**What and for whom**
- An electric fixed-wing mapping drone that takes off and lands vertically, for survey firms working from farm tracks and flat roofs.
- We are a specialist maker and sell through dealers, who also repair with hand tools.
- 600 aircraft a year.

**Work**
- Payload: up to 2.5 kg, with 250 × 140 × 100 mm of clear room.
- At least 75 minutes in the air with the standard camera, on survey lines at about 20 m/s.
- Takes a 3 g manoeuvre with full payload, and 10 m/s side gusts in cruise.
- Works in light rain and in air up to 40 °C.

**Size and handling**
- Take-off mass: 15 kg at most with full payload.
- Span: 2.7 m at most.
- Travels in an estate car: no packed piece over 1.4 m long or 0.6 m wide.
- One person puts it together without tools.
- The motors can be disarmed from outside, at least 150 mm from any lift rotor's disc.

**Must accept**
- Two packs that our dealers stock: 22.2 V, 22 Ah, 61 × 195 × 91 mm, 2.5 kg each, used together at 44.4 V.
- The standard camera: body 94 × 127 × 48 mm, lens 62 mm across and 34 mm long, looking down, 0.6 kg.

**Cost and making**
- Dealer price under US$5,000 without packs and camera.
- We build light electric aircraft. We have no staff for skilled hand lay-up, and tooling must pay for itself within two years' output.

## Design

**What the brief adds up to**

The aircraft comes to 11.5 kg with the camera, so 11.5 − 0.6 + 2.5 = 13.4 kg with full payload, or 131 N. At 3 g the payload alone pulls about 75 N. Three cases size the structure: 3 g on the wing, one lift rotor at its full 75 N, and a side gust on the fin.

**Design decisions**

1. **A wing for the hour, rotors for the minutes.** Hovering with the camera takes an estimated 32 A, so 80% of 22 Ah would last 33 minutes. A plain multirotor therefore misses 75 minutes. The wing has 0.72 m² on a 2430 mm span. At 20 m/s and full mass it needs a lift coefficient of 131 / (245 × 0.72) = 0.74, which a thick, flat-bottomed section gives.

2. **Four lift rotors and a separate nose propeller.** Tilting the front rotors would save the nose motor. But a 6.8 inch pitch, right for hover, only starts to pull at 20 m/s above 6,900 rpm, against 3,900 rpm for the nose propeller's 12 inches. A tilt drive would also have to hold 75 N. On average a lift rotor carries 33 N in a level hover and can give 75 N. The front pair works hardest, at an estimated 480 W of the motor's rated 530 W.

3. **Booms at 503 mm from the centre.** The front rotor's tip passes the nose propeller's circle at about 39 mm. With the booms 50 mm further in, the blades would meet. Further out, the wing between boom and root would be longer and softer in twist.

4. **A sleeve against wing twist.** A rear rotor alone at full thrust twists the wing with 75 N × 0.469 m = 35 N m about the main spar. The two spars and the foam give roughly 70 N m/rad, which is hopeless. A 25 × 23 mm carbon sleeve laid at ±45° ties the boom clamp to the root rib and gives an estimated 580 N m/rad. The front rotor then drops 35 / 580 × 427 = 26 mm. It would touch a 20 inch nose propeller at an estimated 47 mm, so that gap would depend on the sleeve's bonds. The nose propeller therefore measures 18 inches, which leaves 503 − 253 − 229 = 21 mm however far the wing twists.

5. **Arms that fold sideways.** Rigid arms would make each wing 970 mm deep. They fold outboard on vertical pins, so rotor thrust runs along the pin and doesn't load the latch in its opening direction. An upward fold would put 75 × 0.338 = 25 N m on it. Because the arms fold, the tail sits on the fuselage and not on the booms.

6. **Foam shells on carbon tubes.** A laid-up composite shell needs hands that we don't have and would strain the price. Moulded bead foam at 35 g/L gives the finished skin in one shot, and stock tubes carry the loads. The wing is cored to a 4 mm skin and closed from below; solid, the pair would weigh about 0.3 kg more. At 3 g some 175 N acts 0.52 m outboard of each wing joint. That puts about 480 MPa into the 14 and 12 mm spars, before relief from the weight in the wing, so the spars are ordered with a bending strength of at least 1.5 × 480 = 720 MPa.

7. **Spreading point loads into foam.** Polycarbonate plates round the cross tubes are glued to the bay walls. The packs stand on a tray, and the rear fuselage wall is up to 12 mm thick. Fin and tailplanes are solid.

8. **Joints that carry wires.** Wings, tail and tailplanes slide on tubes and snap on eight hooks. D-sub plugs at the wings and tail mate in the same movement. Each elevator is turned by a blade that slides into its root, so there is no rod to undo.

9. **Servos.** An aileron needs about 0.17 N m at 21 m/s, with a hinge-moment coefficient of 0.3. The servo's 0.37 N m through a 33:22 linkage gives 0.55 N m peak and half that continuously. The elevators take 0.37 N m directly and need about 0.05.

10. **Current and heat.** All five motors can draw 4 × 36 + 45 = 189 A for seconds. One board joins the packs in series and feeds the drives. Each lift controller sits in its aluminium motor seat, in the rotor's wash. An estimated 20 W through 1.9 K/W warms it by 38 K.

11. **Parking the nose propeller.** Upright, it reaches 159 mm below the belly strips. A magnet and an angle sensor let its controller hold it level for take-off and landing, its axis 70 mm above the ground.

**How it is made, at 600 a year**

- Foam shells, surfaces and hatches: steam-moulded. Wing pockets open downward and hinge slots open to one face.
- Ribs, connectors, bulkheads, horns: injection-moulded 30% glass-filled nylon, mostly with 1.8 to 2.5 mm walls and about 1° of draft.
- Polycarbonate plates: cut on steel-rule dies or routed. Plywood decks: laser cut.
- Fold hinges, latch levers, motor seats, boom clamps, drive studs: milled 6061-T6, anodised. Only rotor, spar and drive loads earn this cost.
- Bought: carbon tubes, motors, propellers, controllers, servos, pin hinges, hatch latches, plugs and avionics.

**Assembly**

1. Glue the plates into the fuselage halves; lay in the distribution deck, nose motor on its mount, tray, decks and shelf; join the halves.
2. Add screw posts, belly strips, front bulkhead, cross tubes and root connectors; fit board and avionics through the hatch openings.
3. Build the tail: tubes, cone halves, elevator servos from below, bulkhead, fin, tailplanes.
4. Build each wing: spars with clamps and sleeve, rib, panels, board, aileron, then the boom with its arms.
5. Plug together, strap in packs and camera, close the hatches, fit the nose propeller, balance.

For service, motors, controllers and servos come out with hand tools. The elevator servos leave through a hatch under the tail, after the tailplanes and studs are off.

**Check against the brief**

- Payload 2.5 kg: to be tested; hover power is inside the rating on paper, up to about 13.4 × (530 / 480)^(2/3) = 14.3 kg. Air at 40 °C is 8% thinner and takes 4% more power, which leaves 13.9 kg. The floor hatch, fin tube and legs named below may therefore add 0.5 kg at most.
- Payload room: missed for one box of the full size. The bay measures 280 × 161 × 112 mm, less where the wings' leads hang under its roof near the front: they leave 98 mm there and must be clipped higher. But the cross tubes pass over it, so a payload goes in behind the rear one, through an opening only about 96 mm wide at the bay's rear end. It must go in from below instead, through a floor hatch larger than 250 × 140 mm between belly strips set further apart; the hatch's latches then have to carry the 75 N. The camera's cradle, now glued to the floor and 25 mm high, must sit on that hatch and be removable, as a box on top of it has only 112 − 25 = 87 mm.
- 75 minutes at 20 m/s: to be tested. At an estimated 10.2 A in cruise, and after two minutes of hover, 80% of the charge lasts about 97 minutes. The legs named below will raise that current; 75 minutes allow at most 16.5 Ah / 1.25 h = 13.2 A.
- Mass: met as drawn, 13.4 kg of 15 kg; those parts must keep it under 13.9 kg. Span: met, 2430 mm of 2700 mm.
- Packed size: met. A wing with folded arms is 1210 × 455 mm; the fuselage with its propeller is 1122 × 458 mm; 1400 × 600 mm is allowed.
- Assembly without tools: met as drawn; eight hooks snap, four arms latch by lever, and the nose propeller stays on. Whether one person can push the wings home is to be tried.
- 3 g: to be tested by loading a wing. Gusts: not met on paper; the foam beside the fin's servo sees about 0.28 MPa if the servo's holder carries nothing, and I expect it to yield at about 0.2 MPa. A carbon tube must run from inside the tail cone up the fin past the servo; its size has to be worked out and the fin then tested.
- Rain: to be tested. Four hatches sit on ledges, but the battery hatch closes on a plain seam, and cooling air enters round the nose motor and leaves round the lens. The seam needs a sealing strip, and the nose controller, just behind the inlet, a waterproof coating.
- 40 °C: to be tested; the lift controllers should reach about 78 °C.
- Disarming: met; the button is 210 mm from the nearest rotor disc, where 150 mm is asked.
- Packs and camera: met. The packs take 122 × 195 mm of a 144 × 196 mm bay, with 10 mm free above; the camera's 94 mm pass the 96 mm opening, and its lens a 70 mm port.
- 600 a year and tooling payback: not costed; mould quotes must first be spread over 2 × 600 = 1,200 aircraft.
- Price: not costed; the parts and labour have to be added up against US$5,000. Moulded foam, stock tubes, flat-cut plates and bought drives serve it.

**Trade-offs I accept**

- It is nose-heavy: the elevators are estimated to trim at up to 20° of their 25° at 16 m/s. That leaves 5° for control and stays open: the tailplanes must be set nose-down and the trim worked out again before release. Light payloads belong at the rear of the bay.
- The 18 inch nose propeller costs an estimated 2% more cruise current than a 20 inch one, 10.2 A against 10 A: even if all 444 W became thrust, 22 N at 20 m/s, the ideal efficiency would fall only from 0.91 to 0.89. Full thrust at the same 45 A falls from 73 N to about 73 × 0.9^(2/3) = 68 N.
- A nose propeller that fails to park level will strike the ground. Plug-in legs, set wide against tipping, must raise the belly strips by more than 229 − 70 = 159 mm, even while they flex at touchdown; their drag costs flying time.
- The drives have no fuses of their own, since a blown one would drop a rotor.

I have yet to draw the floor hatch, fin tube, legs and new tailplane angle in the model below. Without the last three I won't release it to fly, nor without the hatch to be sold.

design.py (build123d, millimetres) builds the pieces and their assembly, and ends with product, the parts list, where each made piece names the folder of its shop programs. Its other words: bodies: what moves as one, the first standing still; joins: how the copies of a body hold; joints: a tree, each at 0 in the pose drawn; stops: copies that meet at the end of a range; loops: pins that close a linkage; springs: their two ends; cables: drawn only; order: each copy with the way it comes from, and how far; show: about six seconds of the product at work; yearly: how many are made in a year; spec: the ratings, loads, sizes and flows of such a product; drives: what moves each axis; tools: tool points with their payload; balances: it walks, flies, swims or balances; tolerances: datums, sizes and fits that matter, by piece. Part 1 of 5:

FILE: design.py
"""VTOL: a 4+1 survey quadplane of moulded foam on carbon tubes.

Airframe pieces share one datum: x along the right wing, y forward of the wing's leading edge, z up.
"""

import math
from functools import cache

from build123d import *


# ---- Fuselage
THRUST_Z = 94
HOVER = 135
NOSE_Y, JOINT_Y, TAIL_END = 335, -722, -1058
BULKHEAD_DEPTH = 6
# y, half width, bottom, top, height of the widest line, fullness above it and below it
FUSELAGE = [
    (NOSE_Y, 37, 57, 131, THRUST_Z, 2, 2), (320, 47, 53, 144, 97, 2.1, 2.2), (290, 62, 45, 161, 100, 2.3, 2.5),
    (250, 76, 38, 175, 102, 2.5, 2.9), (200, 86, 33, 186, 103, 2.8, 3.4), (140, 94, 31, 195, 104, 3, 3.8),
    (60, 99, 30, 203, 106, 3, 3.8), (-40, 101, 30, 207, 107, 3, 3.8), (-150, 101, 30, 204, 107, 3, 3.8),
    (-250, 99, 30, 199, 105, 3, 3.8), (-340, 93, 33, 193, 104, 3, 3.8), (-440, 82, 42, 186, 105, 3, 3.7),
    (-540, 70, 49, 178, 106, 2.9, 3.6), (-630, 60, 56, 172, 107, 2.9, 3.5), (JOINT_Y + BULKHEAD_DEPTH, 51, 63, 166, 109, 2.8, 3.4)]
CONE = [
    (JOINT_Y - BULKHEAD_DEPTH, 50, 64, 165, 109, 2.8, 3.4), (-800, 43, 70, 162, 111, 2.7, 3.2), (-880, 36, 76, 158, 112, 2.6, 3),
    (-950, 30, 82, 154, 113, 2.6, 2.8), (-995, 26, 87, 151, 113, 2.6, 2.6), (-1024, 22, 92, 147, 113, 2.5, 2.4),
    (-1043, 17, 97, 136, 112, 2.3, 2.2), (-1052, 12, 100, 124, 110, 2.1, 2.1), (-1056, 7, 103, 115, 108, 2, 2)]
FOAM_DENSITY = 35
FOAM_WALL, REAR_WALL = 6, 12  # the rear fuselage carries the tail
# wing shoulder: x, and how far it grows ahead, behind, above and below the root section
SHOULDER = [(119, 0, 0, 0, 0), (111, 1.5, 1.5, 0.5, 1), (104, 6, 6, 1.5, 4), (98, 14, 16, 2.5, 10), (92, 26, 32, 4, 18),
            (83, 36, 50, 6.5, 23), (70, 40, 64, 10.5, 24), (55, 40, 68, 13, 24), (40, 40, 68, 13, 24)]
SKID_X, SKID_WIDTH, SKID_Y, SKID_Z, SKID_THICK = 76, 22, (-335, 138), 32, 8
SKID_RIDGE = [(-1, -346, 150), (70, -346, 148), (84, -338, 138), (89, -310, 105)]  # x, rear end, front end
DIMPLES = [(-331, 167, 80), (-441, 161, 71), (-417, 133, 83)]  # y, z, x of the skin
PEGS = [(272, 52), (-31, 182), (41, 39), (-333, 45)]  # y, z
CONE_PEGS = [(-944, 87.5), (-1035, 126)]
PEG_D, PEG_LENGTH = 5, 5
FLOOR_Z, ROOF_Z = 48, 172
BAY_HALF, BAY_Y, BAY_TOP = 82.5, (-322, -40), 160  # the payload bay, 280 x 160 x 110 clear
BATTERY_BAY_HALF, BATTERY_BAY_FRONT, BATTERY_BAY_TOP = 72, 178, 152
PACK_RAMP = (54, 57)  # half width and floor of the room in which a pack is drawn forward
PACK_STOPS = (10, 66, 56)  # ribs behind and ahead of the packs: thickness and tops
DECK_Z, DECK_Y = 120, (-484, -322)  # foam floor over the belly bay
LEDGE = 7  # foam behind the seats of the payload and belly hatches
WIRE_GROOVE_Z, WIRE_GROOVE_DEPTH = (126, 140), 5.5
MOTOR_BORE, CAMERA_PORT = 64, 70  # cooling air comes in round the motor and leaves round the lens
FLOOR_POCKETS, POCKET_FLOOR = [(-316, -226, 68), (-227, -75, 40), (-76, -44, 68)], 38  # from, to, half width
WALL_POCKETS, WALL_POCKET_Z = [(-300, -196), (-188, -82)], (62, 118)  # they follow the skin and leave the foam wall
SHOULDER_POCKETS, SHOULDER_POCKET = [(-157, -84), (-237, -193)], (110, 151)  # from, to; half width and floor
BATTERY_HATCH = [(257, 137), (52, 151), (52, 230), (257, 230)]  # y, z of its seam
BATTERY_HATCH_CEILING = 164
BATTERY_HATCH_POCKETS = [(88, 146), (151, 236)]
CLAMP_POCKETS = [(51, 168), (58, 200)]  # beside the latch, over the lead clamps: rear end and top
PAYLOAD_HATCH_POCKETS = [(-138, -38, 54), (-248, -143, 51), (-372, -253, 46)]  # from, to, half width
ANTENNA_HATCH_POCKETS = {"distribution": (11, 53, -28, 22, 10), "receiver": (18, 33, -44, 46, 7)}  # beside the antenna, and their height
SEAM = 0.5
# flat hatches: y and z of the seat's front end, slope, length, half width in front and behind, corner radius, ledge at the ends and at the sides
HATCHES = {"payload": (-40, 183, 2.3, 385, 66, 54, 26, 9, 9), "distribution": (42, 185, 0, 66, 62, 62, 16, 14, 14),
           "receiver": (-484, 158, 0, 112, 43, 40, 16, 14, 7), "belly": (-345, 48, 5, 125, 55, 46, 20, 7, 7)}
HATCH_FRAME, HATCH_SCREW_IN = 1.5, 7
RECEIVER_CROWN = 24  # takes half a millimetre off that hatch's highest point
TONGUE_WIDTH, TONGUE_LENGTH, PLY = 40, 8, 3
LATCH_LENGTH, LATCH_WIDTH, LATCH_HEIGHT, BOLT_D, BOLT_THROW = 22, 9, 9, 4, 5
LATCH_FLOORS = {"payload": 14, "belly": 5}  # over the hatches' seats
FINGER_WELL, KNOB = (38, 21, 2), (7, 4)  # width, length and floor of the well round a latch; width and height of its knob
PLATE, COVER = 2, 1  # polycarbonate sheet
PDB_Y, PDB_DECK_Z, PDB_SIZE, PDB_HOLES, STANDOFF = 5, 154, (96, 59), (88, 30), 3
PDB_SCREWS_AT = (0, 4)  # all four lie under the hatch's opening
PDB_DECK_Y, PDB_DECK_EAR = (-37, 32), (53, 79, 58)  # from the board's middle: the deck's ends; sides and front end of the ears that carry the lead clamps
STUD_HEAD, DECK_PAD = (10, 1.6), (54, 2, 3)  # the studs' blind heads; half width, overhang and thickness of the pad between deck and packs
PACK_LEAD, LEAD_CLAMP_AT, LEAD_CLAMP, LEAD_SQUEEZE = 6.5, (66, 52), (24, 8, 7.6), 0.5  # a 10 mm2 lead; the clamps stand beside the packs' way out
LEAD_VAULT = (78, 2, 31, 178)  # room over the packs' lugs: half width, from, to, roof
RECEIVER_Y = HATCHES["receiver"][0] - HATCHES["receiver"][3] / 2
SHELF_Z, SHELF_HALF, SHELF_LENGTH = 124, 60, 78
NEST_X, NEST_PLAY, RECEIVER_CORNER = 20, 0.2, 10  # foam cheeks on the shelf hold the receiver's corners, and with them its compass, in line
TAIL_STIFFENER_Y, TAIL_STIFFENER_SIZE = -610, (114, 30)
NOSE_PLATE_Y, NOSE_PLATE_Z, NOSE_PLATE_HALF = (249, 285), 61, 38
MOUNT_Y, MOUNT_SIZE, MOUNT_DEPTH, MOUNT_WEB = 296, 76, 7, 3
PACK, PACK_Y = (61, 195, 91), 66  # a 6S 22 Ah pack
STRAP_Y, STRAP_WIDTH, STRAP_THICK = (68, 140), 20, 1.2  # both lie under the battery hatch's opening
PACK_SOCKET, PACK_SOCKET_AT, PACK_POLES = (26, 48, 13.5), (84.5, 134, 123), 13  # a QS8 with the pack's plug in it stands on edge in a niche of each side wall
NICHE_LENGTH, NICHE_LIP = 32, 6
CAMERA_Y, CAMERA, LENS_D, CRADLE_HEIGHT = -150, (94, 127, 48), 62, 20
CAMERA_STRAP_Y, CRADLE, CRADLE_LIP = -198, (110, 144), 5

AUTOPILOT, RADIO, RECEIVER, AIRSPEED = (49, 94, 23), (39, 63, 14.5), (60, 60, 17), (27.5, 19.6, 15.1)
SERVO_REGULATOR, AVIONICS_REGULATOR, BOARD, BOARD_HOLE = (33, 55, 13), (22, 40, 9), 1.6, 2.7
# first pad of each port on the boards
PDB_PORTS = {"left wing": (-33.5, -12), "right wing": (-20.1, -12), "cruise": (-6.7, -12), "servo regulator": (44, 0.5), "avionics regulator": (-44, -2),
             "sensor": (-20.5, -0.8)}
POLE_SPAN = 40.2  # from a drive's minus terminal, on the left half, to its plus on the right: each pole lies straight behind its pack terminal
PACK_TERMINALS = {"left": [(-22, 10), (-20, 22)], "right": [(20, 22), (22, 10)]}  # minus and plus; the lugs point to their side
PRESS_PINS, PRESS_PITCH, PRESS_HOLE = (9, 4), 2.54, 1.5  # each stands on 36 press-fit pins of 6 A
WING_PORTS = {"supply": (-13, 7), "rotor": (6, 5.5), "loom": (-13, 17.5), "bus": (-11, 25.5), "device": (1, 25.5)}
ROTOR_PITCH, TERMINAL_HEIGHT, REGULATOR_PITCH, SIGNAL_PITCH = 11, 6, 2.5, 2  # screw terminals, JST XH, JST PH
LUG_RISE = 3.5  # of a 10 mm2 ring lug's barrel over its terminal
AUTOPILOT_AT, RADIO_AT, SERVO_REGULATOR_AT = (0, -392), (-47, -368), (46, -364)  # on the deck
ARMING_Y, ARMING_D, ARMING_LENGTH = -660, 12, 20  # in the right side, behind the rotors

# ---- Wing
ROOT_X, SPLIT_X, WING_X = 119, 130, 143  # shoulder's face, mating plane, start of the wing's foam
WING_Z, EDGE = 144, 3  # flat underside; thickness of trailing edges
# share of the chord, and the lower and upper side as shares of the thickness
AEROFOIL = [(0, 0.39, 0.39), (0.004, 0.29, 0.48), (0.015, 0.19, 0.57), (0.04, 0.075, 0.7), (0.08, 0, 0.82), (0.14, 0, 0.92), (0.21, 0, 0.97),
            (0.3, 0, 0.98), (0.4, 0, 0.95), (0.52, 0, 0.86), (0.64, 0, 0.71), (0.76, 0, 0.51), (0.88, 0, 0.27), (1, 0, 0)]
# x, leading edge, trailing edge, underside, thickness
WING = [(WING_X, 0, -312, WING_Z, 42), (320, 0, -312, WING_Z, 42), (490, 0, -312, WING_Z, 42), (620, 0, -309, WING_Z, 42), (740, 0, -303, WING_Z, 42),
        (870, -2, -296, WING_Z, 41), (970, -4, -289, WING_Z, 40), (1040, -7, -283, WING_Z, 40), (1090, -10, -279, WING_Z, 39), (1125, -15, -276, 146, 37),
        (1155, -26, -273, 149, 33), (1180, -45, -271, 152, 28), (1198, -74, -269, 154, 21), (1209, -114, -268, 156, 14), (1215, -175, -267, 157, 7)]
BOOM_X, BOOM_Z, BOOM = 503, 148, 25
SPARS = [(-65, 169, 14, 1000), (-175, 167.5, 12, 660)]  # y, z, diameter, length
SPAR_START, TUBE_WALL, SLIP, GLUE_PLAY, GLUE_GAP = 5, 1, 0.1, 0.04, 0.1
# a sleeve round the main spar, laid at 45 degrees, ties the boom to the root rib, so that a lift rotor at full thrust can't twist the wing far
TORSION_D, TORSION_LENGTH, SPIGOT_LENGTH, SPIGOT_WALL = 25, 357, 16, 1.2
SPIGOT_D = TORSION_D - 2 * TUBE_WALL - GLUE_GAP
AILERON_X, AILERON_AXIS, AILERON_UP, AILERON_DOWN = (682, 1083), (-221, 160), 22, 28
AILERON_HINGES, AILERON_HORN_X, AILERON_SERVO_Y = (726, 830, 934, 1038), 856, -135
PANEL = 3  # foam shell that closes the wing from below
INNER_PANEL = [(146, -8.5), (146, -286), (BOOM_X - BOOM / 2, -286), (BOOM_X - BOOM / 2, -8.5)]
OUTER_PANEL = [(BOOM_X + BOOM / 2, -8.5), (BOOM_X + BOOM / 2, -280), (676, -280), (676, -216.5), (1172, -216.5), (1172, -46), (1130, -25), (1089, -18.5),
               (970, -12.5), (740, -8.5)]
# x and y from, to; at 0 a pocket ends WING_NOSE behind the leading edge
WING_POCKETS = [(150, 315, -48.5, 0), (319, 486, -48.5, 0), (520, 736, -54, 0), (740, 918, -54, 0), (932, 1085, -54, 0), (1089, 1166, -208, 0),
                *((x0, x1, -165, -81.5) for x0, x1 in ((150, 212), (216, 278), (282, 345), (349, 412))),
                *((x0, x1, -282, -185) for x0, x1 in ((150, 214), (218, 282), (286, 350), (354, 418), (422, 486))),
                *((x0, x1, y0, y1) for x0, x1 in ((520, 592), (596, 669)) for y0, y1 in ((-165, -76), (-276, -185))),
                (673, 736, -203, -76), (740, 814, -203, -76), (810, 870, -103, -76), (810, 880, -203, -165), (875, 948, -203, -104),
                (952, 1005, -203, -76), (1009, 1085, -203, -53),
                (440, 462, -156, -90), (429, 473, -141, -105), (823, 865, -156, -114), (492, 514, -153, -87), (492, 514, -43, -22),
                *((x0 + 7, x1 - 7, -213, -202) for x0, x1 in zip((AILERON_X[0], *AILERON_HINGES), (*AILERON_HINGES, AILERON_X[1])))]
WING_SKIN, WING_NOSE = 4, 12.5  # over the pockets and ahead of them
# the film guards the cored wing's skin from root to boom; no stiffness is counted on it
FILM, FILM_GLUE, FILM_X = 0.1, 0.03, (WING_X + 1, BOOM_X - BOOM / 2 - 1)
DUCT_Y, DUCT_TOP = (-146, -107), 170
WIRING_BAY, WIRING_POSTS, WING_BOARD_SIZE, WING_BOARD_HOLES, WING_BOARD_Z = (451, -123), (62, 70), (44, 60), (36, 52), 165
GAP = 0.7  # each side of a hinge line
PITOT_X, PITOT_Z, PITOT_D, PITOT_TUNNEL = 925, 159, 5, 60  # in the right wing only, beyond the reach of the folding motor seat
PITOT_OUT, PITOT_LENGTH, PITOT_STATIC, PITOT_STATIC_BORE = 80, 150, 20, 1.6  # its mouth stands a quarter of the chord ahead of the wing
SENSOR_BAY, SENSOR_WINDOW, SENSOR_POSTS = (PITOT_X - 14, -90), (50, 22), 63
EYES_Y = (-18, -233)
WING_CATCHES = [(-92, 174), (-201, 163)]  # y and z of the hooks
WING_PLUG_AT = (-127, 157)

# ---- Tail
TAIL_Z, TAIL_ROOT_X, TAIL_SPLIT_X, TAILPLANE_X = 107, 48.7, 56, 62
TAIL_FOIL = [(0, 0), (0.004, 0.18), (0.015, 0.34), (0.04, 0.54), (0.08, 0.71), (0.14, 0.87), (0.21, 0.96), (0.3, 1), (0.4, 0.97), (0.52, 0.87), (0.64, 0.71),
             (0.76, 0.51), (0.88, 0.27), (1, 0)]  # share of the chord, share of the half thickness
# x, leading edge, trailing edge, thickness
TAILPLANE = [(TAILPLANE_X, -841, TAIL_END, 22), (150, -852, TAIL_END, 21), (240, -864, TAIL_END, 20), (310, -873, TAIL_END, 19), (345, -878, TAIL_END, 18),
             (362, -883, TAIL_END, 16), (372, -896, TAIL_END, 12), (377, -922, TAIL_END, 7), (378, -950, TAIL_END, 4)]
TAIL_FAIRING = [(TAIL_ROOT_X, -840, 22), (44, -838, 23.5), (39, -833, 27), (33, -824, 34), (24, -818, 42), (12, -816, 44), (-2, -816, 44)]  # x, leading edge, thickness
# z, leading edge, trailing edge, thickness
FIN = [(142, -743, -1005, 22), (200, -753, -1003, 22), (270, -769, -999, 21), (340, -785, -995, 19), (385, -796, -991, 17), (406, -804, -989, 15),
       (420, -822, -988, 12), (428, -860, -987, 8), (431, -930, -986, 4)]
FIN_BLEND = [(-2, 6), (0, 3.6), (3, 1.8), (7, 0.6), (12, -0.5)]  # at its root: height over the cone's crest, and how far it stands out
TAIL_THROW = 25
ELEVATOR_Y, ELEVATOR_END, ELEVATOR_HINGES, DRIVE_HUB = -1007, 317, (100, 195, 290), 8.5
RUDDER_Y, RUDDER_Z, RUDDER_HINGES, RUDDER_HORN_AT, RUDDER_SERVO = -943, (157, 388), (179, 268, 357), (-959, 233), (9.6, -849)
JOINT_TUBE_Z, JOINT_TUBE_D, JOINT_TUBE_LENGTH, JOINT_SOCKET_LENGTH = 115, 14, 250, 120
TAIL_SPAR_Y, TAIL_SPAR_D, TAIL_SPAR_LENGTH, TAIL_STRIP = -915, 8, 260, 6
TAIL_CATCH, TAIL_PEG_Y, JOINT_CATCH, TAIL_PLUG_Z = (-870, TAIL_Z - 1), -965, (38, 121), 88
JOINT_PEG_Z, JOINT_PEG_D = 150, 5  # keeps the tail from rolling on its tube
STUD_D, STUD_BORE, STUD_FLOOR, STUD_SERVO_X = 7, 4.2, 3.5, 32
# The stud's blade drives the elevator by its round head alone, in a radial slot: the two axes may lie FLOAT apart, and 0.2 of play is 0.6 degrees
BLADE_WIDTH, BLADE_NECK, BLADE_THROW, BLADE_LEAD, BLADE_PLAY, BLADE_SLOT_DEPTH, SLOT_LEAD = 7.4, 5, 19, 0.9, 0.2, 3.8, 0.5
FLOAT, BUSH_PLAY = 0.8, 0.2  # what foam and glue may put the servo off its place; the stud in its bush
TAIL_PILOT_X, TAIL_PILOTS = 42, (13.6, 7.6)  # the tail connector's two pilots: a socket over the tailplane tube, and a boss round the peg's hole
TAIL_PEG_D, TAIL_PEG_LENGTH, TAIL_PEG_POINT = 4, 11, 3  # it enters before the hook meets its catch
TAIL_HATCH, TAIL_HATCH_Z, TAIL_HATCH_POSTS = [(9, -1038), (25, -1023), (35, -1013), (35, -975), (9, -959)], 103, (-1028, -969)  # under the elevator servos
SERVO_FRAME = [(5.5, -1033), (20, -1020.5), (20, -978), (5.5, -964)]

# ---- Mouldings, catches and linkages
WEB, RIM, DRAFT = 2.5, 1.8, 1
GATE_RELIEF = (8, 1)  # width and depth of the room that the foam leaves for a gate's vestige
STIFFENER_PITCH = 22  # of the windows that take the deck's tabs
FINGER_LENGTH, FINGER_DEPTH, FINGER_THICK, FINGER_TRAVEL, BUTTON_WIDTH, SLIT = 24, 3, 4.5, 2, 6, 1.2
HOOK_THICK, HOOK_SHANK, HOOK_BARB, HOOK_RAMP = 2, 3, 0.8, 2
EYE_WIDTH, EYE_LENGTH, EYE_THICK, EYE_OUT = 8, 12, 1, 3
POST_D, POST_LENGTH, POST_HOLE, PILOT, CLEAR_2, CLEAR_3 = 6, 9.5, 10, 1.8, 2.4, 3.4  # under a post lie spare glue and its sprue's vestige
DSUB = {"B": (53, 47, 39.8, 41.3), "E": (30.8, 25, 17.7, 19.3)}  # D-sub shells to IEC 60807-3: flange, screw centres, the plug's shell outside, rear shell
DSUB_HEIGHT, DSUB_SHELL, DSUB_FLANGE, DSUB_REACH, DSUB_HOLE, DSUB_LEAN = 12.5, 9.2, 1, 5.9, 3.05, 10
DSUB_REAR, DSUB_PLAY = (10.7, 4), 0.4  # height and length of the rear shell; room round it and round the flange
DSUB_MATED, WELL_BOSS = 6.4, 6  # between the flanges: 6.35 to 7.1 is fully mated, and the hooks' play adds 0.3
WELL_DEPTH = DSUB_MATED / 2 + DSUB_FLANGE
SERVO, SERVO_AXIS, SERVO_NECK = (28.5, 13, 31.1), 6.5, 4.6
SERVO_EAR, SERVO_EAR_HOLE, SERVO_EAR_Z = 6, 3.5, (-12, -10)  # beyond each end of the case; below the spline's top
SPLINE_D, SPLINE_ROOT, SPLINE_TEETH, SPLINE_LENGTH, SPLINE_PLAY, SPLINE_THREAD = 5, 4.4, 20, 3, 0.06, 7  # the servo's serrated shaft, tapped M2
SERVO_ARM, ARM_THICK, BALL_D, BALL_STAND, LINK_LENGTH, ROD_LENGTH = 22, 2.4, 4.8, 3, 14, 64
HOLDER, HOLDER_DEPTH, HOLDER_WALL, HOLDER_SCREWS, HOLDER_ARM_X = 52, 14.6, 1.6, 43, 11.8
HORN_TIP, HORN_BASE, HORN_PLATE = (24, 19), (22, 20, 2.5), (30, 18)
PIN_HINGE = (4, 13, 3)  # width, length of a leaf, thickness

# ---- Booms and rotors
FOLD_Y, ROTOR_Y = (24, -328), (362, -534)
CLAMP_SIZE, CLAMP_FOOT, CLAMP_SCREWS, KEY_HOLE = (22, 34), 6, (14, 26), 6
HINGE_HALF, HINGE_HEAD, HINGE_PLUG, HINGE_BORE, PLUG_POCKET = 14.5, 12, 34, 16, (19, 32)
PRESS, LINER = 0.02, 14  # interference of the dowel pins; length of the nylon liners in the wires' bores
PIVOT_X, PIVOT_D, EAR_HALF, EAR_CHAMFER, KNUCKLE_R, KNUCKLE_HALF, HEEL, FOLD = 15, 4, 5, 1.5, 4, 9, 4.3, 90
SLEEVE_FLANGE, SLEEVE_D, SLEEVE_LENGTH = 9, 29, 34
LEVER_PIN, LEVER_PIN_D, LEVER_HALF, LEVER_THROW = (-17.5, 5), 3, 5, 20
LIP_X, LIP_Y, TOOTH_X, FLANK_X, PAD_X, LUG_X = -19.3, -7.5, -15.4, -14.3, -15.5, -21.5  # the tooth lies 3.9 behind the lip
HOOK_WEDGE, HOOK_FILLET, TOOTH_LAND, LEVER_NOSE = 0.2, 1.6, 1, (-20.5, -14)  # the hook's face is an arc about a point just beside the pin: a wedge of 1 degree, which no pull opens
HOOK_PLAY = 0.1  # between hook and lip, so that the lever always falls home
PIN_POSITION, LIP_BAND, HOOK_BAND = 0.05, 0.04, 0.02  # tolerances of the pin holes, the lip and the hook, which that play covers
LEVER_BOSS, LEVER_HEEL = 2.8, (3.3, -3.6)  # from its pin: the lever's inner side, and the heel on which its spring holds it when shut
HEEL_X, LEVER_BACK, LEVER_TAIL = 23.5, -25, 26
SPRING_Y, SPRING_X, SPRING_D, SPRING_WIRE = 14, (-23.8, -13.8), 6.5, 0.7  # 3 to 7 N at the thumb
BASE_RIVET_Y, SLEEVE_RIVET_Y, RIVET_HOLE, PIN_LENGTH = -38, 24, 3.1, 28
SEAT, SEAT_Z, SEAT_CHAMFER, SEAT_WALL, SEAT_TOP = (48, 76), (-15, 10), (12, 8), 1.5, 2.5
COLLAR_LENGTH, COLLAR_SLIT, COLLAR_SCREWS_Y, COLLAR_SCREW_Z, LUG_HALF = 28, 1.5, (-60, -49), -20, 6
COLLAR_FLOOR, SEAT_WIRE_Z, MOTOR_LEADS, MOTOR_WINDOW, SEAT_SHAFT_HOLE = -40, -2, (14, -14), 12.5, 10
GROMMET_HOLE, GROMMET_PANEL, GROMMET_BORE, GROMMET_D, GROMMET_FLANGE = 8, 1.5, 6, 12, 1.8
LID_SCREWS, LID_BOSS = [(x, y) for x in (20.5, -20.5) for y in (16, -21)], 5.6
LIFT_MOTOR, LIFT_BOLTS, PROP_BOLTS, LIFT_HUB, PROP_PLATE = (58, 31, 15), 25, 12, 5, 1.5  # bell, height, stack
CRUISE_MOTOR, CRUISE_BOLTS, CRUISE_SHAFT, CRUISE_HUB = (59, 43, 20), 30, 8, 14
CRUISE_CLOCK, MOUNT_WINDOWS, MOUNT_VENTS, MOUNT_PILOT = 45, (15, 33, 14), (29, 9), (9, 12.9, 1)  # the windows reach past the motor to the air round it
INDEX_MAGNET, INDEX_SENSOR, SHAFT_END = (6, 2.5), (14, 14, 3), 0.6  # on the cruise motor's shaft and behind it
SPINNER_D, SPINNER_LENGTH, BACKPLATE, M8_WASHER = 58, 57, 8, (8.4, 16, 1.6)
MOTOR_BASE, MOTOR_SHAFT, MOTOR_BEARING, STATOR_D, CRUISE_STUD = 5.5, 6, (13, 5), 50, 34
LIFT_ESC, CRUISE_ESC, THERMAL_PAD = (26, 56, 11), (36, 72, 16), 0.5
BOOM_SLOT, EDGING = (52, -3, 10), (0.8, 2.5)  # length, bottom and top of the wiring slot; wall and depth of its edging
# radius, chord, blade angle, thickness, leading edge ahead of the blade's axis
LIFT_BLADE = [(9, 15, 0, 4.4, 7.5), (24, 19, 8, 4.2, 10), (42, 34, 17, 4, 13), (65, 47, 19, 3.8, 16), (95, 48, 16, 3.4, 18), (135, 42, 12, 2.8, 17),
              (180, 32, 9, 2.2, 14), (220, 23, 7, 1.6, 10), (244, 15, 6.5, 1.2, 6), (253, 8, 6, 0.9, 2.5)]
CRUISE_BLADE = [(8, 14, 35, 10, 7), (28, 19, 42, 9, 9), (50, 31, 40, 7, 16), (75, 38, 33, 5.4, 19), (105, 39, 25, 4.2, 20), (140, 33, 19, 3.3, 17),
                (176, 25, 15, 2.4, 13), (207, 17, 13, 1.8, 7), (223, 13, 12, 1.3, 5), (229, 7, 12, 1, 2)]
LIFT_ANGLES, CRUISE_ANGLE = (124, 63.5), 3
WHIP, STUB, SMA = (13, 7, 391), (26, 28, 228), 6.35  # diameters and height of the tip; SMA thread
SMA_STUD, SMA_BODY, SMA_NUT = 11, 9, (8, 2)  # a bulkhead jack above and below its shoulder

X, Y, Z = Vector(1, 0, 0), Vector(0, 1, 0), Vector(0, 0, 1)
SIDE, PLAN = Plane.YZ, Plane.XY
ACROSS = Plane((0, 0, 0), x_dir=(-1, 0, 0), z_dir=(0, 1, 0))  # a section across the fuselage; its normal points forward
CUT, KEEP = Mode.SUBTRACT, Mode.INTERSECT
SIDES = (1, -1)
FAR = 1500


# ---------------------------------------------------------------- Features
def block(x0, x1, y0, y1, z0, z1, mode=Mode.ADD):
    with Locations(((x0 + x1) / 2, (y0 + y1) / 2, (z0 + z1) / 2)):
        Box(abs(x1 - x0), abs(y1 - y0), abs(z1 - z0), mode=mode)


def rod(start, way, length, d, mode=Mode.ADD, end_d=None):
    """A cylinder, or a cone that ends with end_d."""
    plane = Plane(start, z_dir=way)
    add(Solid.make_cone(d / 2, end_d / 2, length, plane) if end_d else Solid.make_cylinder(d / 2, length, plane), mode=mode)


def outline(points, radius=0):
    """A polygon with rounded corners; a third number in a point is that corner's own radius."""
    with BuildSketch() as sketch:
        with BuildLine():
            Polyline(*(p[:2] for p in points), close=True)
        make_face()
        for p in points:
            if r := (p[2] if len(p) > 2 else radius):
                fillet(sketch.vertices().sort_by_distance((p[0], p[1], 0))[0], r)
    return sketch.sketch


def box_outline(u0, u1, v0, v1, radius=0):
    return outline([(u0, v0), (u1, v0), (u1, v1), (u0, v1)], radius)


def mirrored(points, radius=0):
    return outline(points + [(-x, y) for x, y in points[::-1]], radius)


def prism(plane, sketch, start, end, mode=Mode.ADD, taper=0):
    """Extrudes a sketch between two offsets of a plane; a taper narrows it toward the end."""
    face = sketch.faces()[0]
    if taper:
        rim = face.outer_wire()
        narrow = rim.offset_2d(-abs(end - start) * slope(taper), kind=Kind.INTERSECTION)
        add(Solid.make_loft([plane.offset(start) * rim, plane.offset(end) * narrow], ruled=True), mode=mode)
    else:
        extrude(plane.offset(min(start, end)) * face, amount=abs(end - start), dir=plane.z_dir, mode=mode)


def turned(points, axis=Axis.Z, mode=Mode.ADD):
    """Revolves a profile of (radius, z)."""
    revolve(Plane.XZ * outline(points), axis, mode=mode)


def grid(size, centre=(0, 0)):
    return [(centre[0] + i * size[0] / 2, centre[1] + j * size[1] / 2) for i in SIDES for j in SIDES]


def cross(d):
    return [(d / 2, 0), (0, d / 2), (-d / 2, 0), (0, -d / 2)]


def holes(points, d):
    """Round holes in the sketch that is being drawn."""
    with Locations(*points):
        Circle(d / 2, mode=CUT)


def windows(points, width, height, radius=3):
    with Locations(*points):
        RectangleRounded(width, height, radius, mode=CUT)


def sheet_part(sketch, thickness):
    with BuildPart() as part:
        extrude(sketch, amount=thickness, dir=Z)
    return part.part


def other_hand(piece):
    with BuildPart() as part:
        mirror(piece, about=Plane.YZ)
    return part.part


def between(table, key):
    """The row of a table at a value of its first column."""
    rows = sorted(table)
    a, b = next(((a, b) for a, b in zip(rows, rows[1:]) if key <= b[0]), rows[-2:])
    return [u + (v - u) * (key - a[0]) / (b[0] - a[0]) for u, v in zip(a, b)]


def lofted(rows, section):
    """A smooth solid through a table's rows. More rows are put between them on curves that never overshoot."""
    parts = math.ceil(18 / (len(rows) - 1))
    steps = [math.hypot(b[0] - a[0], max(abs(v - u) for u, v in zip(a[1:], b[1:])) / 2) for a, b in zip(rows, rows[1:])]
    rates = [[(v - u) / h for u, v in zip(a, b)] for a, b, h in zip(rows, rows[1:], steps)]
    slopes = [rates[0], *([2 * p * q / (p + q) if p * q > 0 else 0 for p, q in zip(a, b)] for a, b in zip(rates, rates[1:])), rates[-1]]
    fine = [[(1 + 2 * t) * (1 - t) ** 2 * a + t * (1 - t) ** 2 * h * p + t * t * (3 - 2 * t) * b + t * t * (t - 1) * h * q
             for a, b, p, q in zip(rows[k], rows[k + 1], slopes[k], slopes[k + 1])] for k, h in enumerate(steps) for t in (i / parts for i in range(parts))]
    return Solid.make_loft([section(row) for row in (*fine, rows[-1])])


def hoop(row, wall=0, count=32):
    """A fuselage section, or that of the room inside a wall."""
    y, half, low, high, mid, above, below = row
    points = []
    for k in range(count):
        c, s = -math.cos(math.tau * k / count), math.sin(math.tau * k / count)
        n, height = (above, high - mid) if s > 0 else (below, mid - low)
        r = (abs(c) ** n + abs(s) ** n) ** (-1 / n)
        points.append(Vector((half - wall) * r * c, y, mid + (height - wall) * r * s))
    return Wire([Edge.make_spline(points, periodic=True, parameters=list(range(count + 1)))])


def wing_points(lead, trail, low, thick, up=0, down=0):
    """(y, z) round a wing section, from the trailing edge along the underside and back over the top."""
    def swell(f):
        return min(1, math.sqrt(f / 0.15)) * (1 - 0.65 * f ** 4)
    lower = [(lead + (trail - lead) * f, low + thick * a - down * swell(f)) for f, a, b in AEROFOIL]
    upper = [(lead + (trail - lead) * f, low + thick * b + EDGE * f + up * swell(f)) for f, a, b in AEROFOIL]
    return lower[::-1] + upper[1:]


def tail_points(lead, trail, thick, centre=0):
    half = [(lead + (trail - lead) * f, (thick - EDGE * 0.3) / 2 * t + EDGE * f / 2) for f, t in TAIL_FOIL]
    return [(y, centre - h) for y, h in half[::-1]] + [(y, centre + h) for y, h in half[1:]]


def foil(points, plane):
    """An aerofoil as one curve round the nose and a straight trailing edge."""
    run = [f + 0.12 * math.sqrt(f) for f, *_ in AEROFOIL][:len(points) // 2 + 1]
    spots = [plane.from_local_coords(p) for p in points]
    return Wire([Edge.make_spline(spots, parameters=[-t for t in run[::-1]] + run[1:]), Edge.make_line(spots[-1], spots[0])])


def inset(points, wall, drop=0):
    """The points of an aerofoil moved in by a wall; drop leaves out so many at the thin end."""
    moved = []
    for k, (y, z) in enumerate(points):
        (y0, z0), (y1, z1) = points[max(k - 1, 0)], points[min(k + 1, len(points) - 1)]
        run = math.hypot(y1 - y0, z1 - z0)
        moved.append((y - wall * (z1 - z0) / run, z + wall * (y1 - y0) / run))
    return moved[drop:len(moved) - drop]


def wing_top(x, y):
    return between(wing_points(*between(WING, x)[1:])[len(AEROFOIL) - 1:], y)[1]


def slope(degrees):
    return math.tan(math.radians(degrees))


def frame(origin, z=Z, x=None):
    """A place: where a piece's origin lies, and where its z and x point."""
    return Location(Plane(origin, x_dir=x, z_dir=z))


# ---------------------------------------------------------------- Fuselage
ROOT_POINTS = wing_points(*WING[0][1:])
MOUNT_PLANE = Plane((0, MOUNT_Y, THRUST_Z), x_dir=X, z_dir=Y)


def hatch_plane(name):
    """A hatch's seat: y runs forward to 0 at its front end, z points out of the fuselage."""
    y, z, tilt = HATCHES[name][:3]
    out = -1 if name == "belly" else 1
    return Plane((0, y, z), x_dir=X * out, z_dir=(0, -slope(tilt), out))


def hatch_outline(name, inward=0, beside=None):
    length, front, rear, radius = HATCHES[name][3:7]
    beside = beside or inward
    return outline([(front - beside, -inward), (beside - front, -inward), (beside - rear, inward - length), (rear - beside, inward - length)], max(radius - inward, 4))


def hatch_screws(name):
    return [(0, -HATCH_SCREW_IN), (0, HATCH_SCREW_IN - HATCHES[name][3])]


def hatch_lift(name):
    """The frame or plate between a hatch's foam and its seat."""
    return 0 if name == "belly" else HATCH_FRAME


# each latch: the middle of its floor where it meets the seam; y points along the bolt, z outward
LATCHES = {"battery": Plane((0, BATTERY_HATCH[1][0], 193), x_dir=-X, z_dir=Z), **{name: hatch_plane(name).offset(floor) for name, floor in LATCH_FLOORS.items()}}
STRIKE = (24, -3, 8)  # width, bottom and top above the latch's floor


@cache
def shoulder():
    lead, trail, low, thick = WING[0][1:]
    return lofted(SHOULDER, lambda r: foil(wing_points(lead + r[1], trail - r[2], low, thick, *r[3:]), SIDE.offset(r[0])))


@cache
def fuselage_skin():
    with BuildPart() as skin:
        add(lofted(FUSELAGE, hoop))
        add(shoulder())
        add(shoulder().mirror(Plane.YZ))
    return skin.part


@cache
def fuselage_form():
    """The outside of the right half, with the ridge that carries the belly strip."""
    with BuildPart() as form:
        add(fuselage_skin())
        add(Solid.make_loft([(SIDE.offset(x) * outline([(rear, SKID_Z, 12), (front, SKID_Z, 12), (front + 60, 80, 4), (rear - 30, 80, 4)])).wire()
                             for x, rear, front in SKID_RIDGE], ruled=True))
        block(0, FAR, -FAR, FAR, 0, FAR, KEEP)
        for y, z, x in DIMPLES:
            rod((x - 2, y, z), X, 12, 5, CUT)
    return form.part

@cache
def fuselage_rooms():
    """Bays, seats and slots of the right half; all are open to the centre plane."""
    rear, front = BAY_Y
    (main_y, main_z, *_), (second_y, second_z, *_) = SPARS
    with BuildPart() as nose:
        add(lofted(FUSELAGE[1:9], lambda row: hoop(row, FOAM_WALL)))
        block(-FAR, FAR, front, MOUNT_Y - MOUNT_DEPTH - 4, FLOOR_Z, ROOF_Z, KEEP)
        block(-FAR, FAR, NOSE_PLATE_Y[0], FAR, 0, NOSE_PLATE_Z, CUT)
        block(BAY_HALF, FAR, front, PACK_SOCKET_AT[1] + NICHE_LENGTH / 2, 0, FAR, CUT)  # thick side walls hang the packs on the wing
    with BuildPart() as tail:
        rows = [*((*row, REAR_WALL) for row in FUSELAGE[9:-1]), (*FUSELAGE[-1], FOAM_WALL), (*CONE[1], FOAM_WALL)]  # the wall thins toward the bulkhead's catches
        add(lofted(rows, lambda row: hoop(row[:-1], row[-1])))
        block(-FAR, FAR, JOINT_Y, rear, 0, FAR, KEEP)
        block(-FAR, FAR, DECK_Y[0], rear + 1, DECK_Z - FOAM_WALL, DECK_Z, CUT)  # the floor over the belly bay, and its ends
        block(-FAR, FAR, rear - FOAM_WALL, rear + 1, 0, DECK_Z, CUT)
        block(-FAR, FAR, DECK_Y[0], DECK_Y[0] + FOAM_WALL, 0, DECK_Z, CUT)
        prism(hatch_plane("belly"), box_outline(-FAR, FAR, DECK_Y[0] - HATCHES["belly"][0], rear - HATCHES["belly"][0]), -LEDGE, 40, CUT)
        y, z, _, length = HATCHES["receiver"][:4]
        block(-FAR, FAR, y + 8, y - length - 8, z - FOAM_WALL, FAR, CUT)  # the pad under the receiver hatch
        block(-FAR, FAR, rear + 1, -438, BAY_TOP, FAR, CUT)  # the pad under the payload hatch
        ends = (RECEIVER_Y - SHELF_LENGTH / 2 - 4, RECEIVER_Y + SHELF_LENGTH / 2 + 4)
        block(SHELF_HALF - 10, FAR, *ends, SHELF_Z - FOAM_WALL, SHELF_Z + PLY, CUT)  # ribs for the slots of the shelf and the tail stiffener
        width, height = TAIL_STIFFENER_SIZE
        block(width / 2 - 6, FAR, TAIL_STIFFENER_Y - 5, TAIL_STIFFENER_Y + PLY + 5, JOINT_TUBE_Z - height / 2 - 5, JOINT_TUBE_Z + height / 2 + 5, CUT)
        block(NEST_X, FAR, *ends, SHELF_Z + PLY, SHELF_Z + PLY + FOAM_WALL, CUT)
        half = RECEIVER[0] / 2 + NEST_PLAY
        prism(PLAN, box_outline(-half, half, RECEIVER_Y - half, RECEIVER_Y + half, RECEIVER_CORNER), SHELF_Z + PLY, SHELF_Z + PLY + FOAM_WALL)
    with BuildPart() as walls:
        for y0, y1 in WALL_POCKETS:
            block(0, FAR, y0, y1, *WALL_POCKET_Z)
        add(lofted(FUSELAGE[6:12], lambda row: hoop(row, FOAM_WALL)), mode=KEEP)
    with BuildPart() as rooms:
        add(nose.part)
        block(-5, BATTERY_BAY_HALF, front, BATTERY_BAY_FRONT, FLOOR_Z, BATTERY_BAY_TOP)
        block(-5, PACK_RAMP[0], front, NOSE_PLATE_Y[0], PACK_RAMP[1], BATTERY_BAY_TOP)
        block(-5, NOSE_PLATE_HALF, *NOSE_PLATE_Y, NOSE_PLATE_Z, THRUST_Z)
        block(-5, BAY_HALF, rear, front, FLOOR_Z, BAY_TOP)
        add(tail.part)
        for y0, y1, half in FLOOR_POCKETS:  # those under the camera are also the cooling air's way out
            block(-5, half, y0, y1, POCKET_FLOOR, FLOOR_Z + 1)
        add(walls.part)
        for y0, y1 in SHOULDER_POCKETS:
            block(0, SHOULDER_POCKET[0], y0, y1, SHOULDER_POCKET[1], wing_top(WING_X, y0) - 7)
        rod((0, MOUNT_Y - MOUNT_DEPTH - 6, THRUST_Z), Y, 70, MOTOR_BORE)
        prism(MOUNT_PLANE, box_outline(-MOUNT_SIZE / 2, MOUNT_SIZE / 2, -MOUNT_SIZE / 2, MOUNT_SIZE / 2, 14), -MOUNT_DEPTH, 0)
        block(0, MOUNT_SIZE / 2 + GATE_RELIEF[1], MOUNT_Y - MOUNT_DEPTH, MOUNT_Y, THRUST_Z - GATE_RELIEF[0] / 2, THRUST_Z + GATE_RELIEF[0] / 2)  # beside the mount's gate
        prism(SIDE, battery_seam(0), -5, 130)
        prism(hatch_plane("payload"), box_outline(-5, BAY_HALF - 7, rear - front, 0), -28, -LEDGE)
        for name, (_, _, _, length, *_, ledge, side_ledge) in HATCHES.items():
            plane = hatch_plane(name)
            prism(plane, hatch_outline(name), 0, 40)
            prism(plane, hatch_outline(name, ledge, side_ledge), -28 if name != "receiver" else -FOAM_WALL - 2, 1)
            if name in LATCHES:
                prism(plane, box_outline(-TONGUE_WIDTH / 2 - 0.3, TONGUE_WIDTH / 2 + 0.3, -length - TONGUE_LENGTH - 1, 5 - length), hatch_lift(name), hatch_lift(name) + PLY + 0.2)
            else:
                for u, v in hatch_screws(name):
                    rod(plane.from_local_coords((u, v, 1)), -Z, POST_HOLE + 1, POST_D)
        nose_end = BATTERY_HATCH[0][0]
        block(-5, TONGUE_WIDTH / 2 + 0.3, nose_end - 2, nose_end + TONGUE_LENGTH + 1, BATTERY_HATCH_CEILING - PLY - 8, BATTERY_HATCH_CEILING)
        for plane in LATCHES.values():
            prism(plane, box_outline(-STRIKE[0] / 2, STRIKE[0] / 2, -1, PLATE), STRIKE[1], 30)
            rod(plane.from_local_coords((0, 0, LATCH_HEIGHT / 2 - 1)), plane.y_dir, BOLT_THROW + 0.5, BOLT_D + 1)
        # heads of the tube stiffeners, the cross tubes, and the ways of the wires
        block(-5, BAY_HALF, main_y - 14, 44, main_z - 22, ROOF_Z - 1)
        block(-5, BAY_HALF, main_y - 14, main_y + 14, BAY_TOP - 1, main_z + 15)
        block(-5, BAY_HALF, second_y - 13, second_y + 13, BAY_TOP - 1, second_z + 12.5)
        for y, z, d, _ in SPARS:
            rod((0, y, z), X, SPLIT_X, d + 2 * TUBE_WALL)
        prism(SIDE, box_outline(WING_PLUG_AT[0] - 20, WING_PLUG_AT[0] + 20, WING_PLUG_AT[1] - 7, WING_PLUG_AT[1] + 7, 3), 0, SPLIT_X)
        block(0, BAY_HALF + WIRE_GROOVE_DEPTH, rear + FOAM_WALL, front + 10, *WIRE_GROOVE_Z)
        # slots that trap the shelf and the tail stiffener
        block(0, SHELF_HALF, RECEIVER_Y - SHELF_LENGTH / 2, RECEIVER_Y + SHELF_LENGTH / 2, SHELF_Z, SHELF_Z + PLY)
        block(0, TAIL_STIFFENER_SIZE[0] / 2, TAIL_STIFFENER_Y, TAIL_STIFFENER_Y + PLY, JOINT_TUBE_Z - TAIL_STIFFENER_SIZE[1] / 2, JOINT_TUBE_Z + TAIL_STIFFENER_SIZE[1] / 2)
        for y in (*STRAP_Y, CAMERA_STRAP_Y):
            block(0, BATTERY_BAY_HALF - 2, y - STRAP_WIDTH / 2 - 1, y + STRAP_WIDTH / 2 + 1, FLOOR_Z - 2, FLOOR_Z + 1)
        rod((0, CAMERA_Y, 20), Z, 30, CAMERA_PORT)
        block(-5, *LEAD_VAULT[:3], ROOF_Z - 2, LEAD_VAULT[3])
        (x, y, z), (height, length, _) = PACK_SOCKET_AT, PACK_SOCKET
        for edge, way, reach in ((z - height / 2, -1, BATTERY_BAY_HALF), (z + height / 2, 1, x - NICHE_LIP)):  # sill and lip of the socket's niche
            block(reach, FAR, y - NICHE_LENGTH / 2, y + NICHE_LENGTH / 2, edge, edge + way * 5, CUT)
        block(x, FAR, y - NICHE_LENGTH / 2, y + NICHE_LENGTH / 2, z - height / 2, z + height / 2, CUT)
        block(0, x, y - length / 2 - 1, y + length / 2 + 1, z - height / 2, z + height / 2)
        for way, top in zip((-1, 1), PACK_STOPS[1:]):
            end = PACK_Y + way * (PACK[1] / 2 + 0.5)
            block(-FAR, FAR, end, end + way * PACK_STOPS[0], 0, top, CUT)
        block(-2, FAR, -FAR, FAR, -FAR, FAR, KEEP)
    return rooms.part


def battery_seam(gap):
    (y0, z0), (y1, z1), (_, top), _ = BATTERY_HATCH
    return outline([(y0 - gap, z0, 4), (y1 + gap, z1, 20 - gap), (y1 + gap, top, 0), (y0 - gap, top, 0)])


def pegs(places, length=PEG_LENGTH):
    """Pegs on a right half; a little longer, they are the sockets in the left."""
    with BuildPart(mode=Mode.PRIVATE) as part:
        for y, z in places:
            rod((1, y, z), -X, length + 1, PEG_D)
    return part.part


@cache
def fuselage_half():
    with BuildPart() as half:
        add(fuselage_form())
        add(fuselage_rooms(), mode=CUT)
    return half.part


def on_the_side(y):
    """A place on the right side's widest line; z points outward."""
    (_, half, *_, mid, _, _), ahead = between(FUSELAGE, y), between(FUSELAGE, y + 1)
    return Plane((half + 0.1, y, mid), x_dir=Z, z_dir=(1, half - ahead[1], 0))


ARMING_PLANE = on_the_side(ARMING_Y)


def moulded_fuselage_right():
    with BuildPart() as part:
        add(fuselage_half())
        add(pegs(PEGS))
    return part.part


def make_fuselage_right():
    with BuildPart() as part:
        add(moulded_fuselage_right())
        rod(ARMING_PLANE.offset(1).origin, -ARMING_PLANE.z_dir, ARMING_LENGTH, ARMING_D, CUT)
    return part.part


def make_fuselage_left():
    with BuildPart() as part:
        mirror(fuselage_half(), about=Plane.YZ)
        add(pegs(PEGS, PEG_LENGTH + 1), mode=CUT)
    return part.part


def latch_slot(plane):
    prism(plane, box_outline(-LATCH_WIDTH / 2, LATCH_WIDTH / 2, -LATCH_LENGTH - BOLT_THROW - 2, 1), 0, 30, CUT)
    width, length, floor = FINGER_WELL
    prism(plane, box_outline(-width / 2, width / 2, -4 - length, -4, 8), floor, 30, CUT)


def battery_hatch_room():
    (front, _), (rear, _), *_ = BATTERY_HATCH
    with BuildPart(mode=Mode.PRIVATE) as room:
        block(-FAR, FAR, rear - 1, front + 1, 120, BATTERY_HATCH_CEILING)
        for y0, y1 in BATTERY_HATCH_POCKETS:
            block(-FAR, FAR, y0, y1, BATTERY_HATCH_CEILING - 1, FAR)
        for y, top in CLAMP_POCKETS:
            for side in SIDES:
                block(side * (TONGUE_WIDTH / 2 + 4), side * FAR, y, BATTERY_HATCH_POCKETS[0][0] + 1, BATTERY_HATCH_CEILING - 1, top)
        add(lofted(FUSELAGE[1:9], lambda row: hoop(row, FOAM_WALL + SEAM)), mode=KEEP)
    return room.part


@cache
def battery_hatch_form():
    with BuildPart(mode=Mode.PRIVATE) as form:
        add(fuselage_skin())
        prism(SIDE, battery_seam(SEAM), -130, 130, KEEP)
        latch_slot(LATCHES["battery"])
    return form.part


def make_battery_hatch():
    with BuildPart() as part:
        add(battery_hatch_form())
        add(battery_hatch_room(), mode=CUT)
    return part.part


def hatch_foam(name, crown=45):
    """The skin over a hatch's seat, which lies on z = 0."""
    add(Location(hatch_plane(name)).inverse() * fuselage_skin())
    prism(PLAN, hatch_outline(name, SEAM), hatch_lift(name), crown, KEEP)


def stiffener_recess(name):
    with BuildPart(mode=Mode.PRIVATE) as recess:
        block(-TONGUE_WIDTH / 2, TONGUE_WIDTH / 2, -HATCHES[name][3] - 1, -34, -1, hatch_lift(name) + PLY)
    return recess.part


def make_payload_hatch():
    with BuildPart() as pockets:
        for y0, y1, half in PAYLOAD_HATCH_POCKETS:
            prism(PLAN, box_outline(-half, half, y0, y1, 12), 0, 40)
        add(Location(hatch_plane("payload")).inverse() * lofted(FUSELAGE[6:13], lambda row: hoop(row, FOAM_WALL)), mode=KEEP)
    with BuildPart() as part:
        hatch_foam("payload")
        add(stiffener_recess("payload"), mode=CUT)
        add(pockets.part, mode=CUT)
        latch_slot(PLAN.offset(LATCH_FLOORS["payload"]))
    return part.part


def make_belly_hatch():
    with BuildPart() as part:
        hatch_foam("belly")
        add(stiffener_recess("belly"), mode=CUT)
        latch_slot(PLAN.offset(LATCH_FLOORS["belly"]))
    return part.part


def antenna_hatch(name, antenna_d, crown=45):
    with BuildPart() as part:
        hatch_foam(name, crown)
        rod(antenna_spot(name), Z, 40, antenna_d + 0.4, CUT)
        (x0, x1, y0, y1, top), middle = ANTENNA_HATCH_POCKETS[name], antenna_spot(name)[1]
        for side in SIDES:
            prism(PLAN, box_outline(side * x0, side * x1, middle + y0, middle + y1, 4), 0, top, CUT)
        for spot in hatch_screws(name):
            rod(spot, Z, 40, 5, CUT)
    return part.part


def antenna_spot(name):
    return (0, -30 if name == "distribution" else -HATCHES[name][3] / 2)


def make_distribution_hatch():
    return antenna_hatch("distribution", WHIP[0])


def make_receiver_hatch():
    return antenna_hatch("receiver", STUB[1], RECEIVER_CROWN)


# ---------------------------------------------------------------- Wing
def hinge_slots(places, into):
    """Slots for pin hinges; each place has z along the hinge line."""
    width, leaf, thick = PIN_HINGE
    for place in places:
        add(place * Solid.make_box(30, 2 * leaf + 1, width, Plane((-thick / 2 if into > 0 else thick / 2 - 30, -leaf - 0.5, -width / 2))), mode=CUT)


def bevel(hinge, up, down, reach=30):
    """What a control surface fills behind its hinge line (y, z), with room for its throw."""
    y, z = hinge[0] - GAP, hinge[1]
    return outline([(y, z), (y - reach * slope(up + 2), z + reach), (y - 120, z + reach), (y - 120, z - reach), (y - reach * slope(down + 2), z - reach)])


def aileron_hinges(side):
    return [frame((side * x, *AILERON_AXIS), -X, Z) for x in AILERON_HINGES]


@cache
def wing_skin():
    return lofted(WING, lambda row: foil(wing_points(*row[1:]), SIDE.offset(row[0])))


@cache
def wing_form():
    with BuildPart() as form:
        add(wing_skin())
        block(*AILERON_X, AILERON_AXIS[0] + GAP, -FAR, 0, FAR, CUT)
        hinge_slots(aileron_hinges(1), 1)
    return form.part


HOLDER_X = AILERON_HORN_X - HOLDER_ARM_X
BOOM_TOP = BOOM_Z + BOOM / 2


def sensor_posts(centre=(0, 0)):
    return [(centre[0] + way * SENSOR_POSTS / 2, centre[1]) for way in SIDES]


UNDER_WING = WING_Z - 8


@cache
def under_panels():
    """All that lies below the joint between the wing and its panels, which follows the underside."""
    def section(row):
        x, lead, trail, low, thick = row
        nose = [(lead + (trail - lead) * f, low + thick * lower + PANEL * more) for (f, lower, _), more in zip(AEROFOIL[2:5], (1.4, 1.15, 1))]
        return (SIDE.offset(x) * outline([(80, 80), (80, nose[0][1]), *nose, (-400, low + PANEL), (-400, 80)])).wire()
    rows = [(WING_X - 60, *WING[0][1:]), *WING[2:-2], (WING[-1][0] + 60, *WING[-3][1:])]
    return Solid.make_loft([section(row) for row in rows], ruled=True)


def panel_room(corners, play=0):
    with BuildPart(mode=Mode.PRIVATE) as room:
        prism(PLAN, offset(outline(corners), -play, kind=Kind.INTERSECTION, mode=Mode.PRIVATE) if play else outline(corners), UNDER_WING, WING_Z + 30)
        add(under_panels(), mode=KEEP)
    return room.part


def wing_pocket(x0, x1, y0, y1):
    """Its roof follows the wing's top."""
    def section(x):
        front = y1 or between(WING, x)[1] - WING_NOSE - (x > WING[-6][0]) * 3
        ys = [front + (y0 - front) * share for share in ((0, 0.25, 0.5, 0.75, 1) if y1 else (0, 0.08, 0.2, 0.35, 0.55, 0.78, 1))]
        roof = [(y, wing_top(x, y) - WING_SKIN * math.hypot(1, wing_top(x, y + 0.5) - wing_top(x, y - 0.5))) for y in ys]
        return (SIDE.offset(x) * outline([(y0, UNDER_WING), (front, UNDER_WING), *roof])).wire()
    add(Solid.make_loft([section(x0), section(x1)], ruled=True))


def tube_groove(y, z, d, end):
    block(WING_X - 1, end, y - d / 2, y + d / 2, UNDER_WING, z)
    rod((WING_X - 1, y, z), X, end - WING_X + 1, d)


@cache
def wing_rooms():
    """Grooves and pockets, all open to the underside."""
    below = UNDER_WING
    with BuildPart() as rooms:
        block(WING_X - 1, HOLDER_X, *DUCT_Y, below, DUCT_TOP - 11)
        block(WING_X - 1, 540, *DUCT_Y, below, DUCT_TOP)
        for panel in (INNER_PANEL, OUTER_PANEL):
            add(panel_room(panel))
        for pocket in WING_POCKETS:
            wing_pocket(*pocket)
        tube_groove(*SPARS[0][:2], TORSION_D, BOOM_X - BOOM / 2)
        for y, z, d, length in SPARS:
            tube_groove(y, z, d, SPAR_START + length)
            half = BOOM / 2 + 0.5
            block(BOOM_X - half, BOOM_X + half, y - CLAMP_SIZE[1] / 2 - 0.5, y + CLAMP_SIZE[1] / 2 + 0.5, below, BOOM_TOP + CLAMP_FOOT + 1)
            rod((BOOM_X - half, y, z), X, 2 * half, d + 4.4)
        prism(SIDE, outline([(20, below), (20, 200), (-6, 200), (-6, BOOM_TOP), (-250, BOOM_TOP), (-250, 200), (-330, 200), (-330, below)]), BOOM_X - BOOM / 2, BOOM_X + BOOM / 2)
        rod((BOOM_X, FOLD_Y[0] + BASE_RIVET_Y, below), Z, BOOM_TOP + 1.8 - below, 8)  # over a rivet's head
        x, y = WIRING_BAY
        block(x - 24, x + 24, y - 38, y + 38, below, WING_BOARD_Z + 3)
        block(x - 47, BOOM_X, y - 27, y + 27, below, WING_BOARD_Z - 4)
        for u, v in grid(WIRING_POSTS, WIRING_BAY):
            rod((u, v, below), Z, WING_Z + POST_HOLE - below, POST_D)
        for u, v in grid(WING_BOARD_HOLES, WIRING_BAY):
            rod((u, v, below), Z, WING_BOARD_Z + POST_HOLE - below, POST_D)
        block(HOLDER_X - HOLDER / 2, HOLDER_X + HOLDER / 2, AILERON_SERVO_Y - HOLDER / 2, AILERON_SERVO_Y + HOLDER / 2, below, WING_Z + HOLDER_DEPTH)
        x, y = SENSOR_BAY
        block(x - SENSOR_WINDOW[0] / 2, x + SENSOR_WINDOW[0] / 2, DUCT_Y[1] - 1, 2 - PITOT_TUNNEL, below, PITOT_Z + 5)  # the sensor's bay behind the pitot tunnel
        for u, v in sensor_posts(SENSOR_BAY):
            rod((u, v, below), Z, WING_Z + POST_HOLE - below, POST_D)
    return rooms.part


@cache
def moulded_wing():
    with BuildPart() as part:
        add(wing_form())
        add(wing_rooms(), mode=CUT)
    return part.part


def make_wing_right():
    with BuildPart() as part:
        add(moulded_wing())
        rod((PITOT_X, 0, PITOT_Z), -Y, PITOT_TUNNEL, PITOT_D, CUT)
    return part.part


def make_wing_left():
    return other_hand(moulded_wing())


AILERON_HORN_Z, AILERON_PLATE_Z = WING_Z + 2, 156


def horn_seat(place, depth):
    """Recesses for a horn's base and, depth behind it, its back plate; the place's z points away from the foam."""
    width, length, _ = HORN_BASE
    add(place * Solid.make_box(width + 0.4, length + 0.4, 20, Plane((-width / 2 - 0.2, -length / 2 - 0.2, 0))), mode=CUT)
    add(place * Solid.make_box(HORN_PLATE[0] + 0.4, HORN_PLATE[1] + 0.4, 20, Plane((-HORN_PLATE[0] / 2 - 0.2, -HORN_PLATE[1] / 2 - 0.2, -depth - 20))), mode=CUT)
    add(place * Solid.make_cylinder(2.6, depth + 2, Plane((0, 0, -depth - 1))), mode=CUT)


def aileron_horn(side):
    return frame((side * AILERON_HORN_X, AILERON_AXIS[0] - HORN_TIP[0], AILERON_HORN_Z), -Z, -X)


@cache
def make_aileron_right():
    with BuildPart() as part:
        add(wing_skin())
        prism(SIDE, bevel(AILERON_AXIS, AILERON_UP, AILERON_DOWN), AILERON_X[0] + 2, AILERON_X[1] - 2, KEEP)
        hinge_slots(aileron_hinges(1), 1)
        horn_seat(aileron_horn(1), AILERON_PLATE_Z - AILERON_HORN_Z)
    return part.part


def make_aileron_left():
    return other_hand(make_aileron_right())


def wing_panel(corners, window_list, posts):
    """The wing's own underside, with windows (middle, width, length, radius) and holes for screw posts."""
    with BuildPart() as part:
        add(wing_skin())
        add(panel_room(corners, 0.2), mode=KEEP)
        for (x, y), width, length, radius in window_list:
            prism(PLAN, box_outline(x - width / 2, x + width / 2, y - length / 2, y + length / 2, radius), UNDER_WING, WING_Z + 10, CUT)
        for x, y in posts:
            rod((x, y, UNDER_WING), Z, 20, POST_D, CUT)
    return part.part


@cache
def make_inner_panel():
    return wing_panel(INNER_PANEL, [(WIRING_BAY, WING_BOARD_SIZE[0] + 4, WING_BOARD_SIZE[1] + 6, 3)], grid(WIRING_POSTS, WIRING_BAY))


@cache
def make_outer_panel():
    return wing_panel(OUTER_PANEL, [((HOLDER_X, AILERON_SERVO_Y), HOLDER + 0.2, HOLDER + 0.2, 1), (SENSOR_BAY, *SENSOR_WINDOW, 3)], sensor_posts(SENSOR_BAY))


def make_inner_panel_left():
    return other_hand(make_inner_panel())


def make_outer_panel_left():
    return other_hand(make_outer_panel())


def film_section(gap, x, strips=12):
    """The inner wing's section, grown by a gap."""
    points = inset(ROOT_POINTS, -gap)
    for k in (0, -1):
        points[k] = (points[k][0] - gap, points[k][1])
    edge, skin = foil(points, SIDE.offset(x)).edges().sort_by(SortBy.LENGTH)
    return Wire([*(skin.trim(k / strips, (k + 1) / strips) for k in range(strips)), edge])
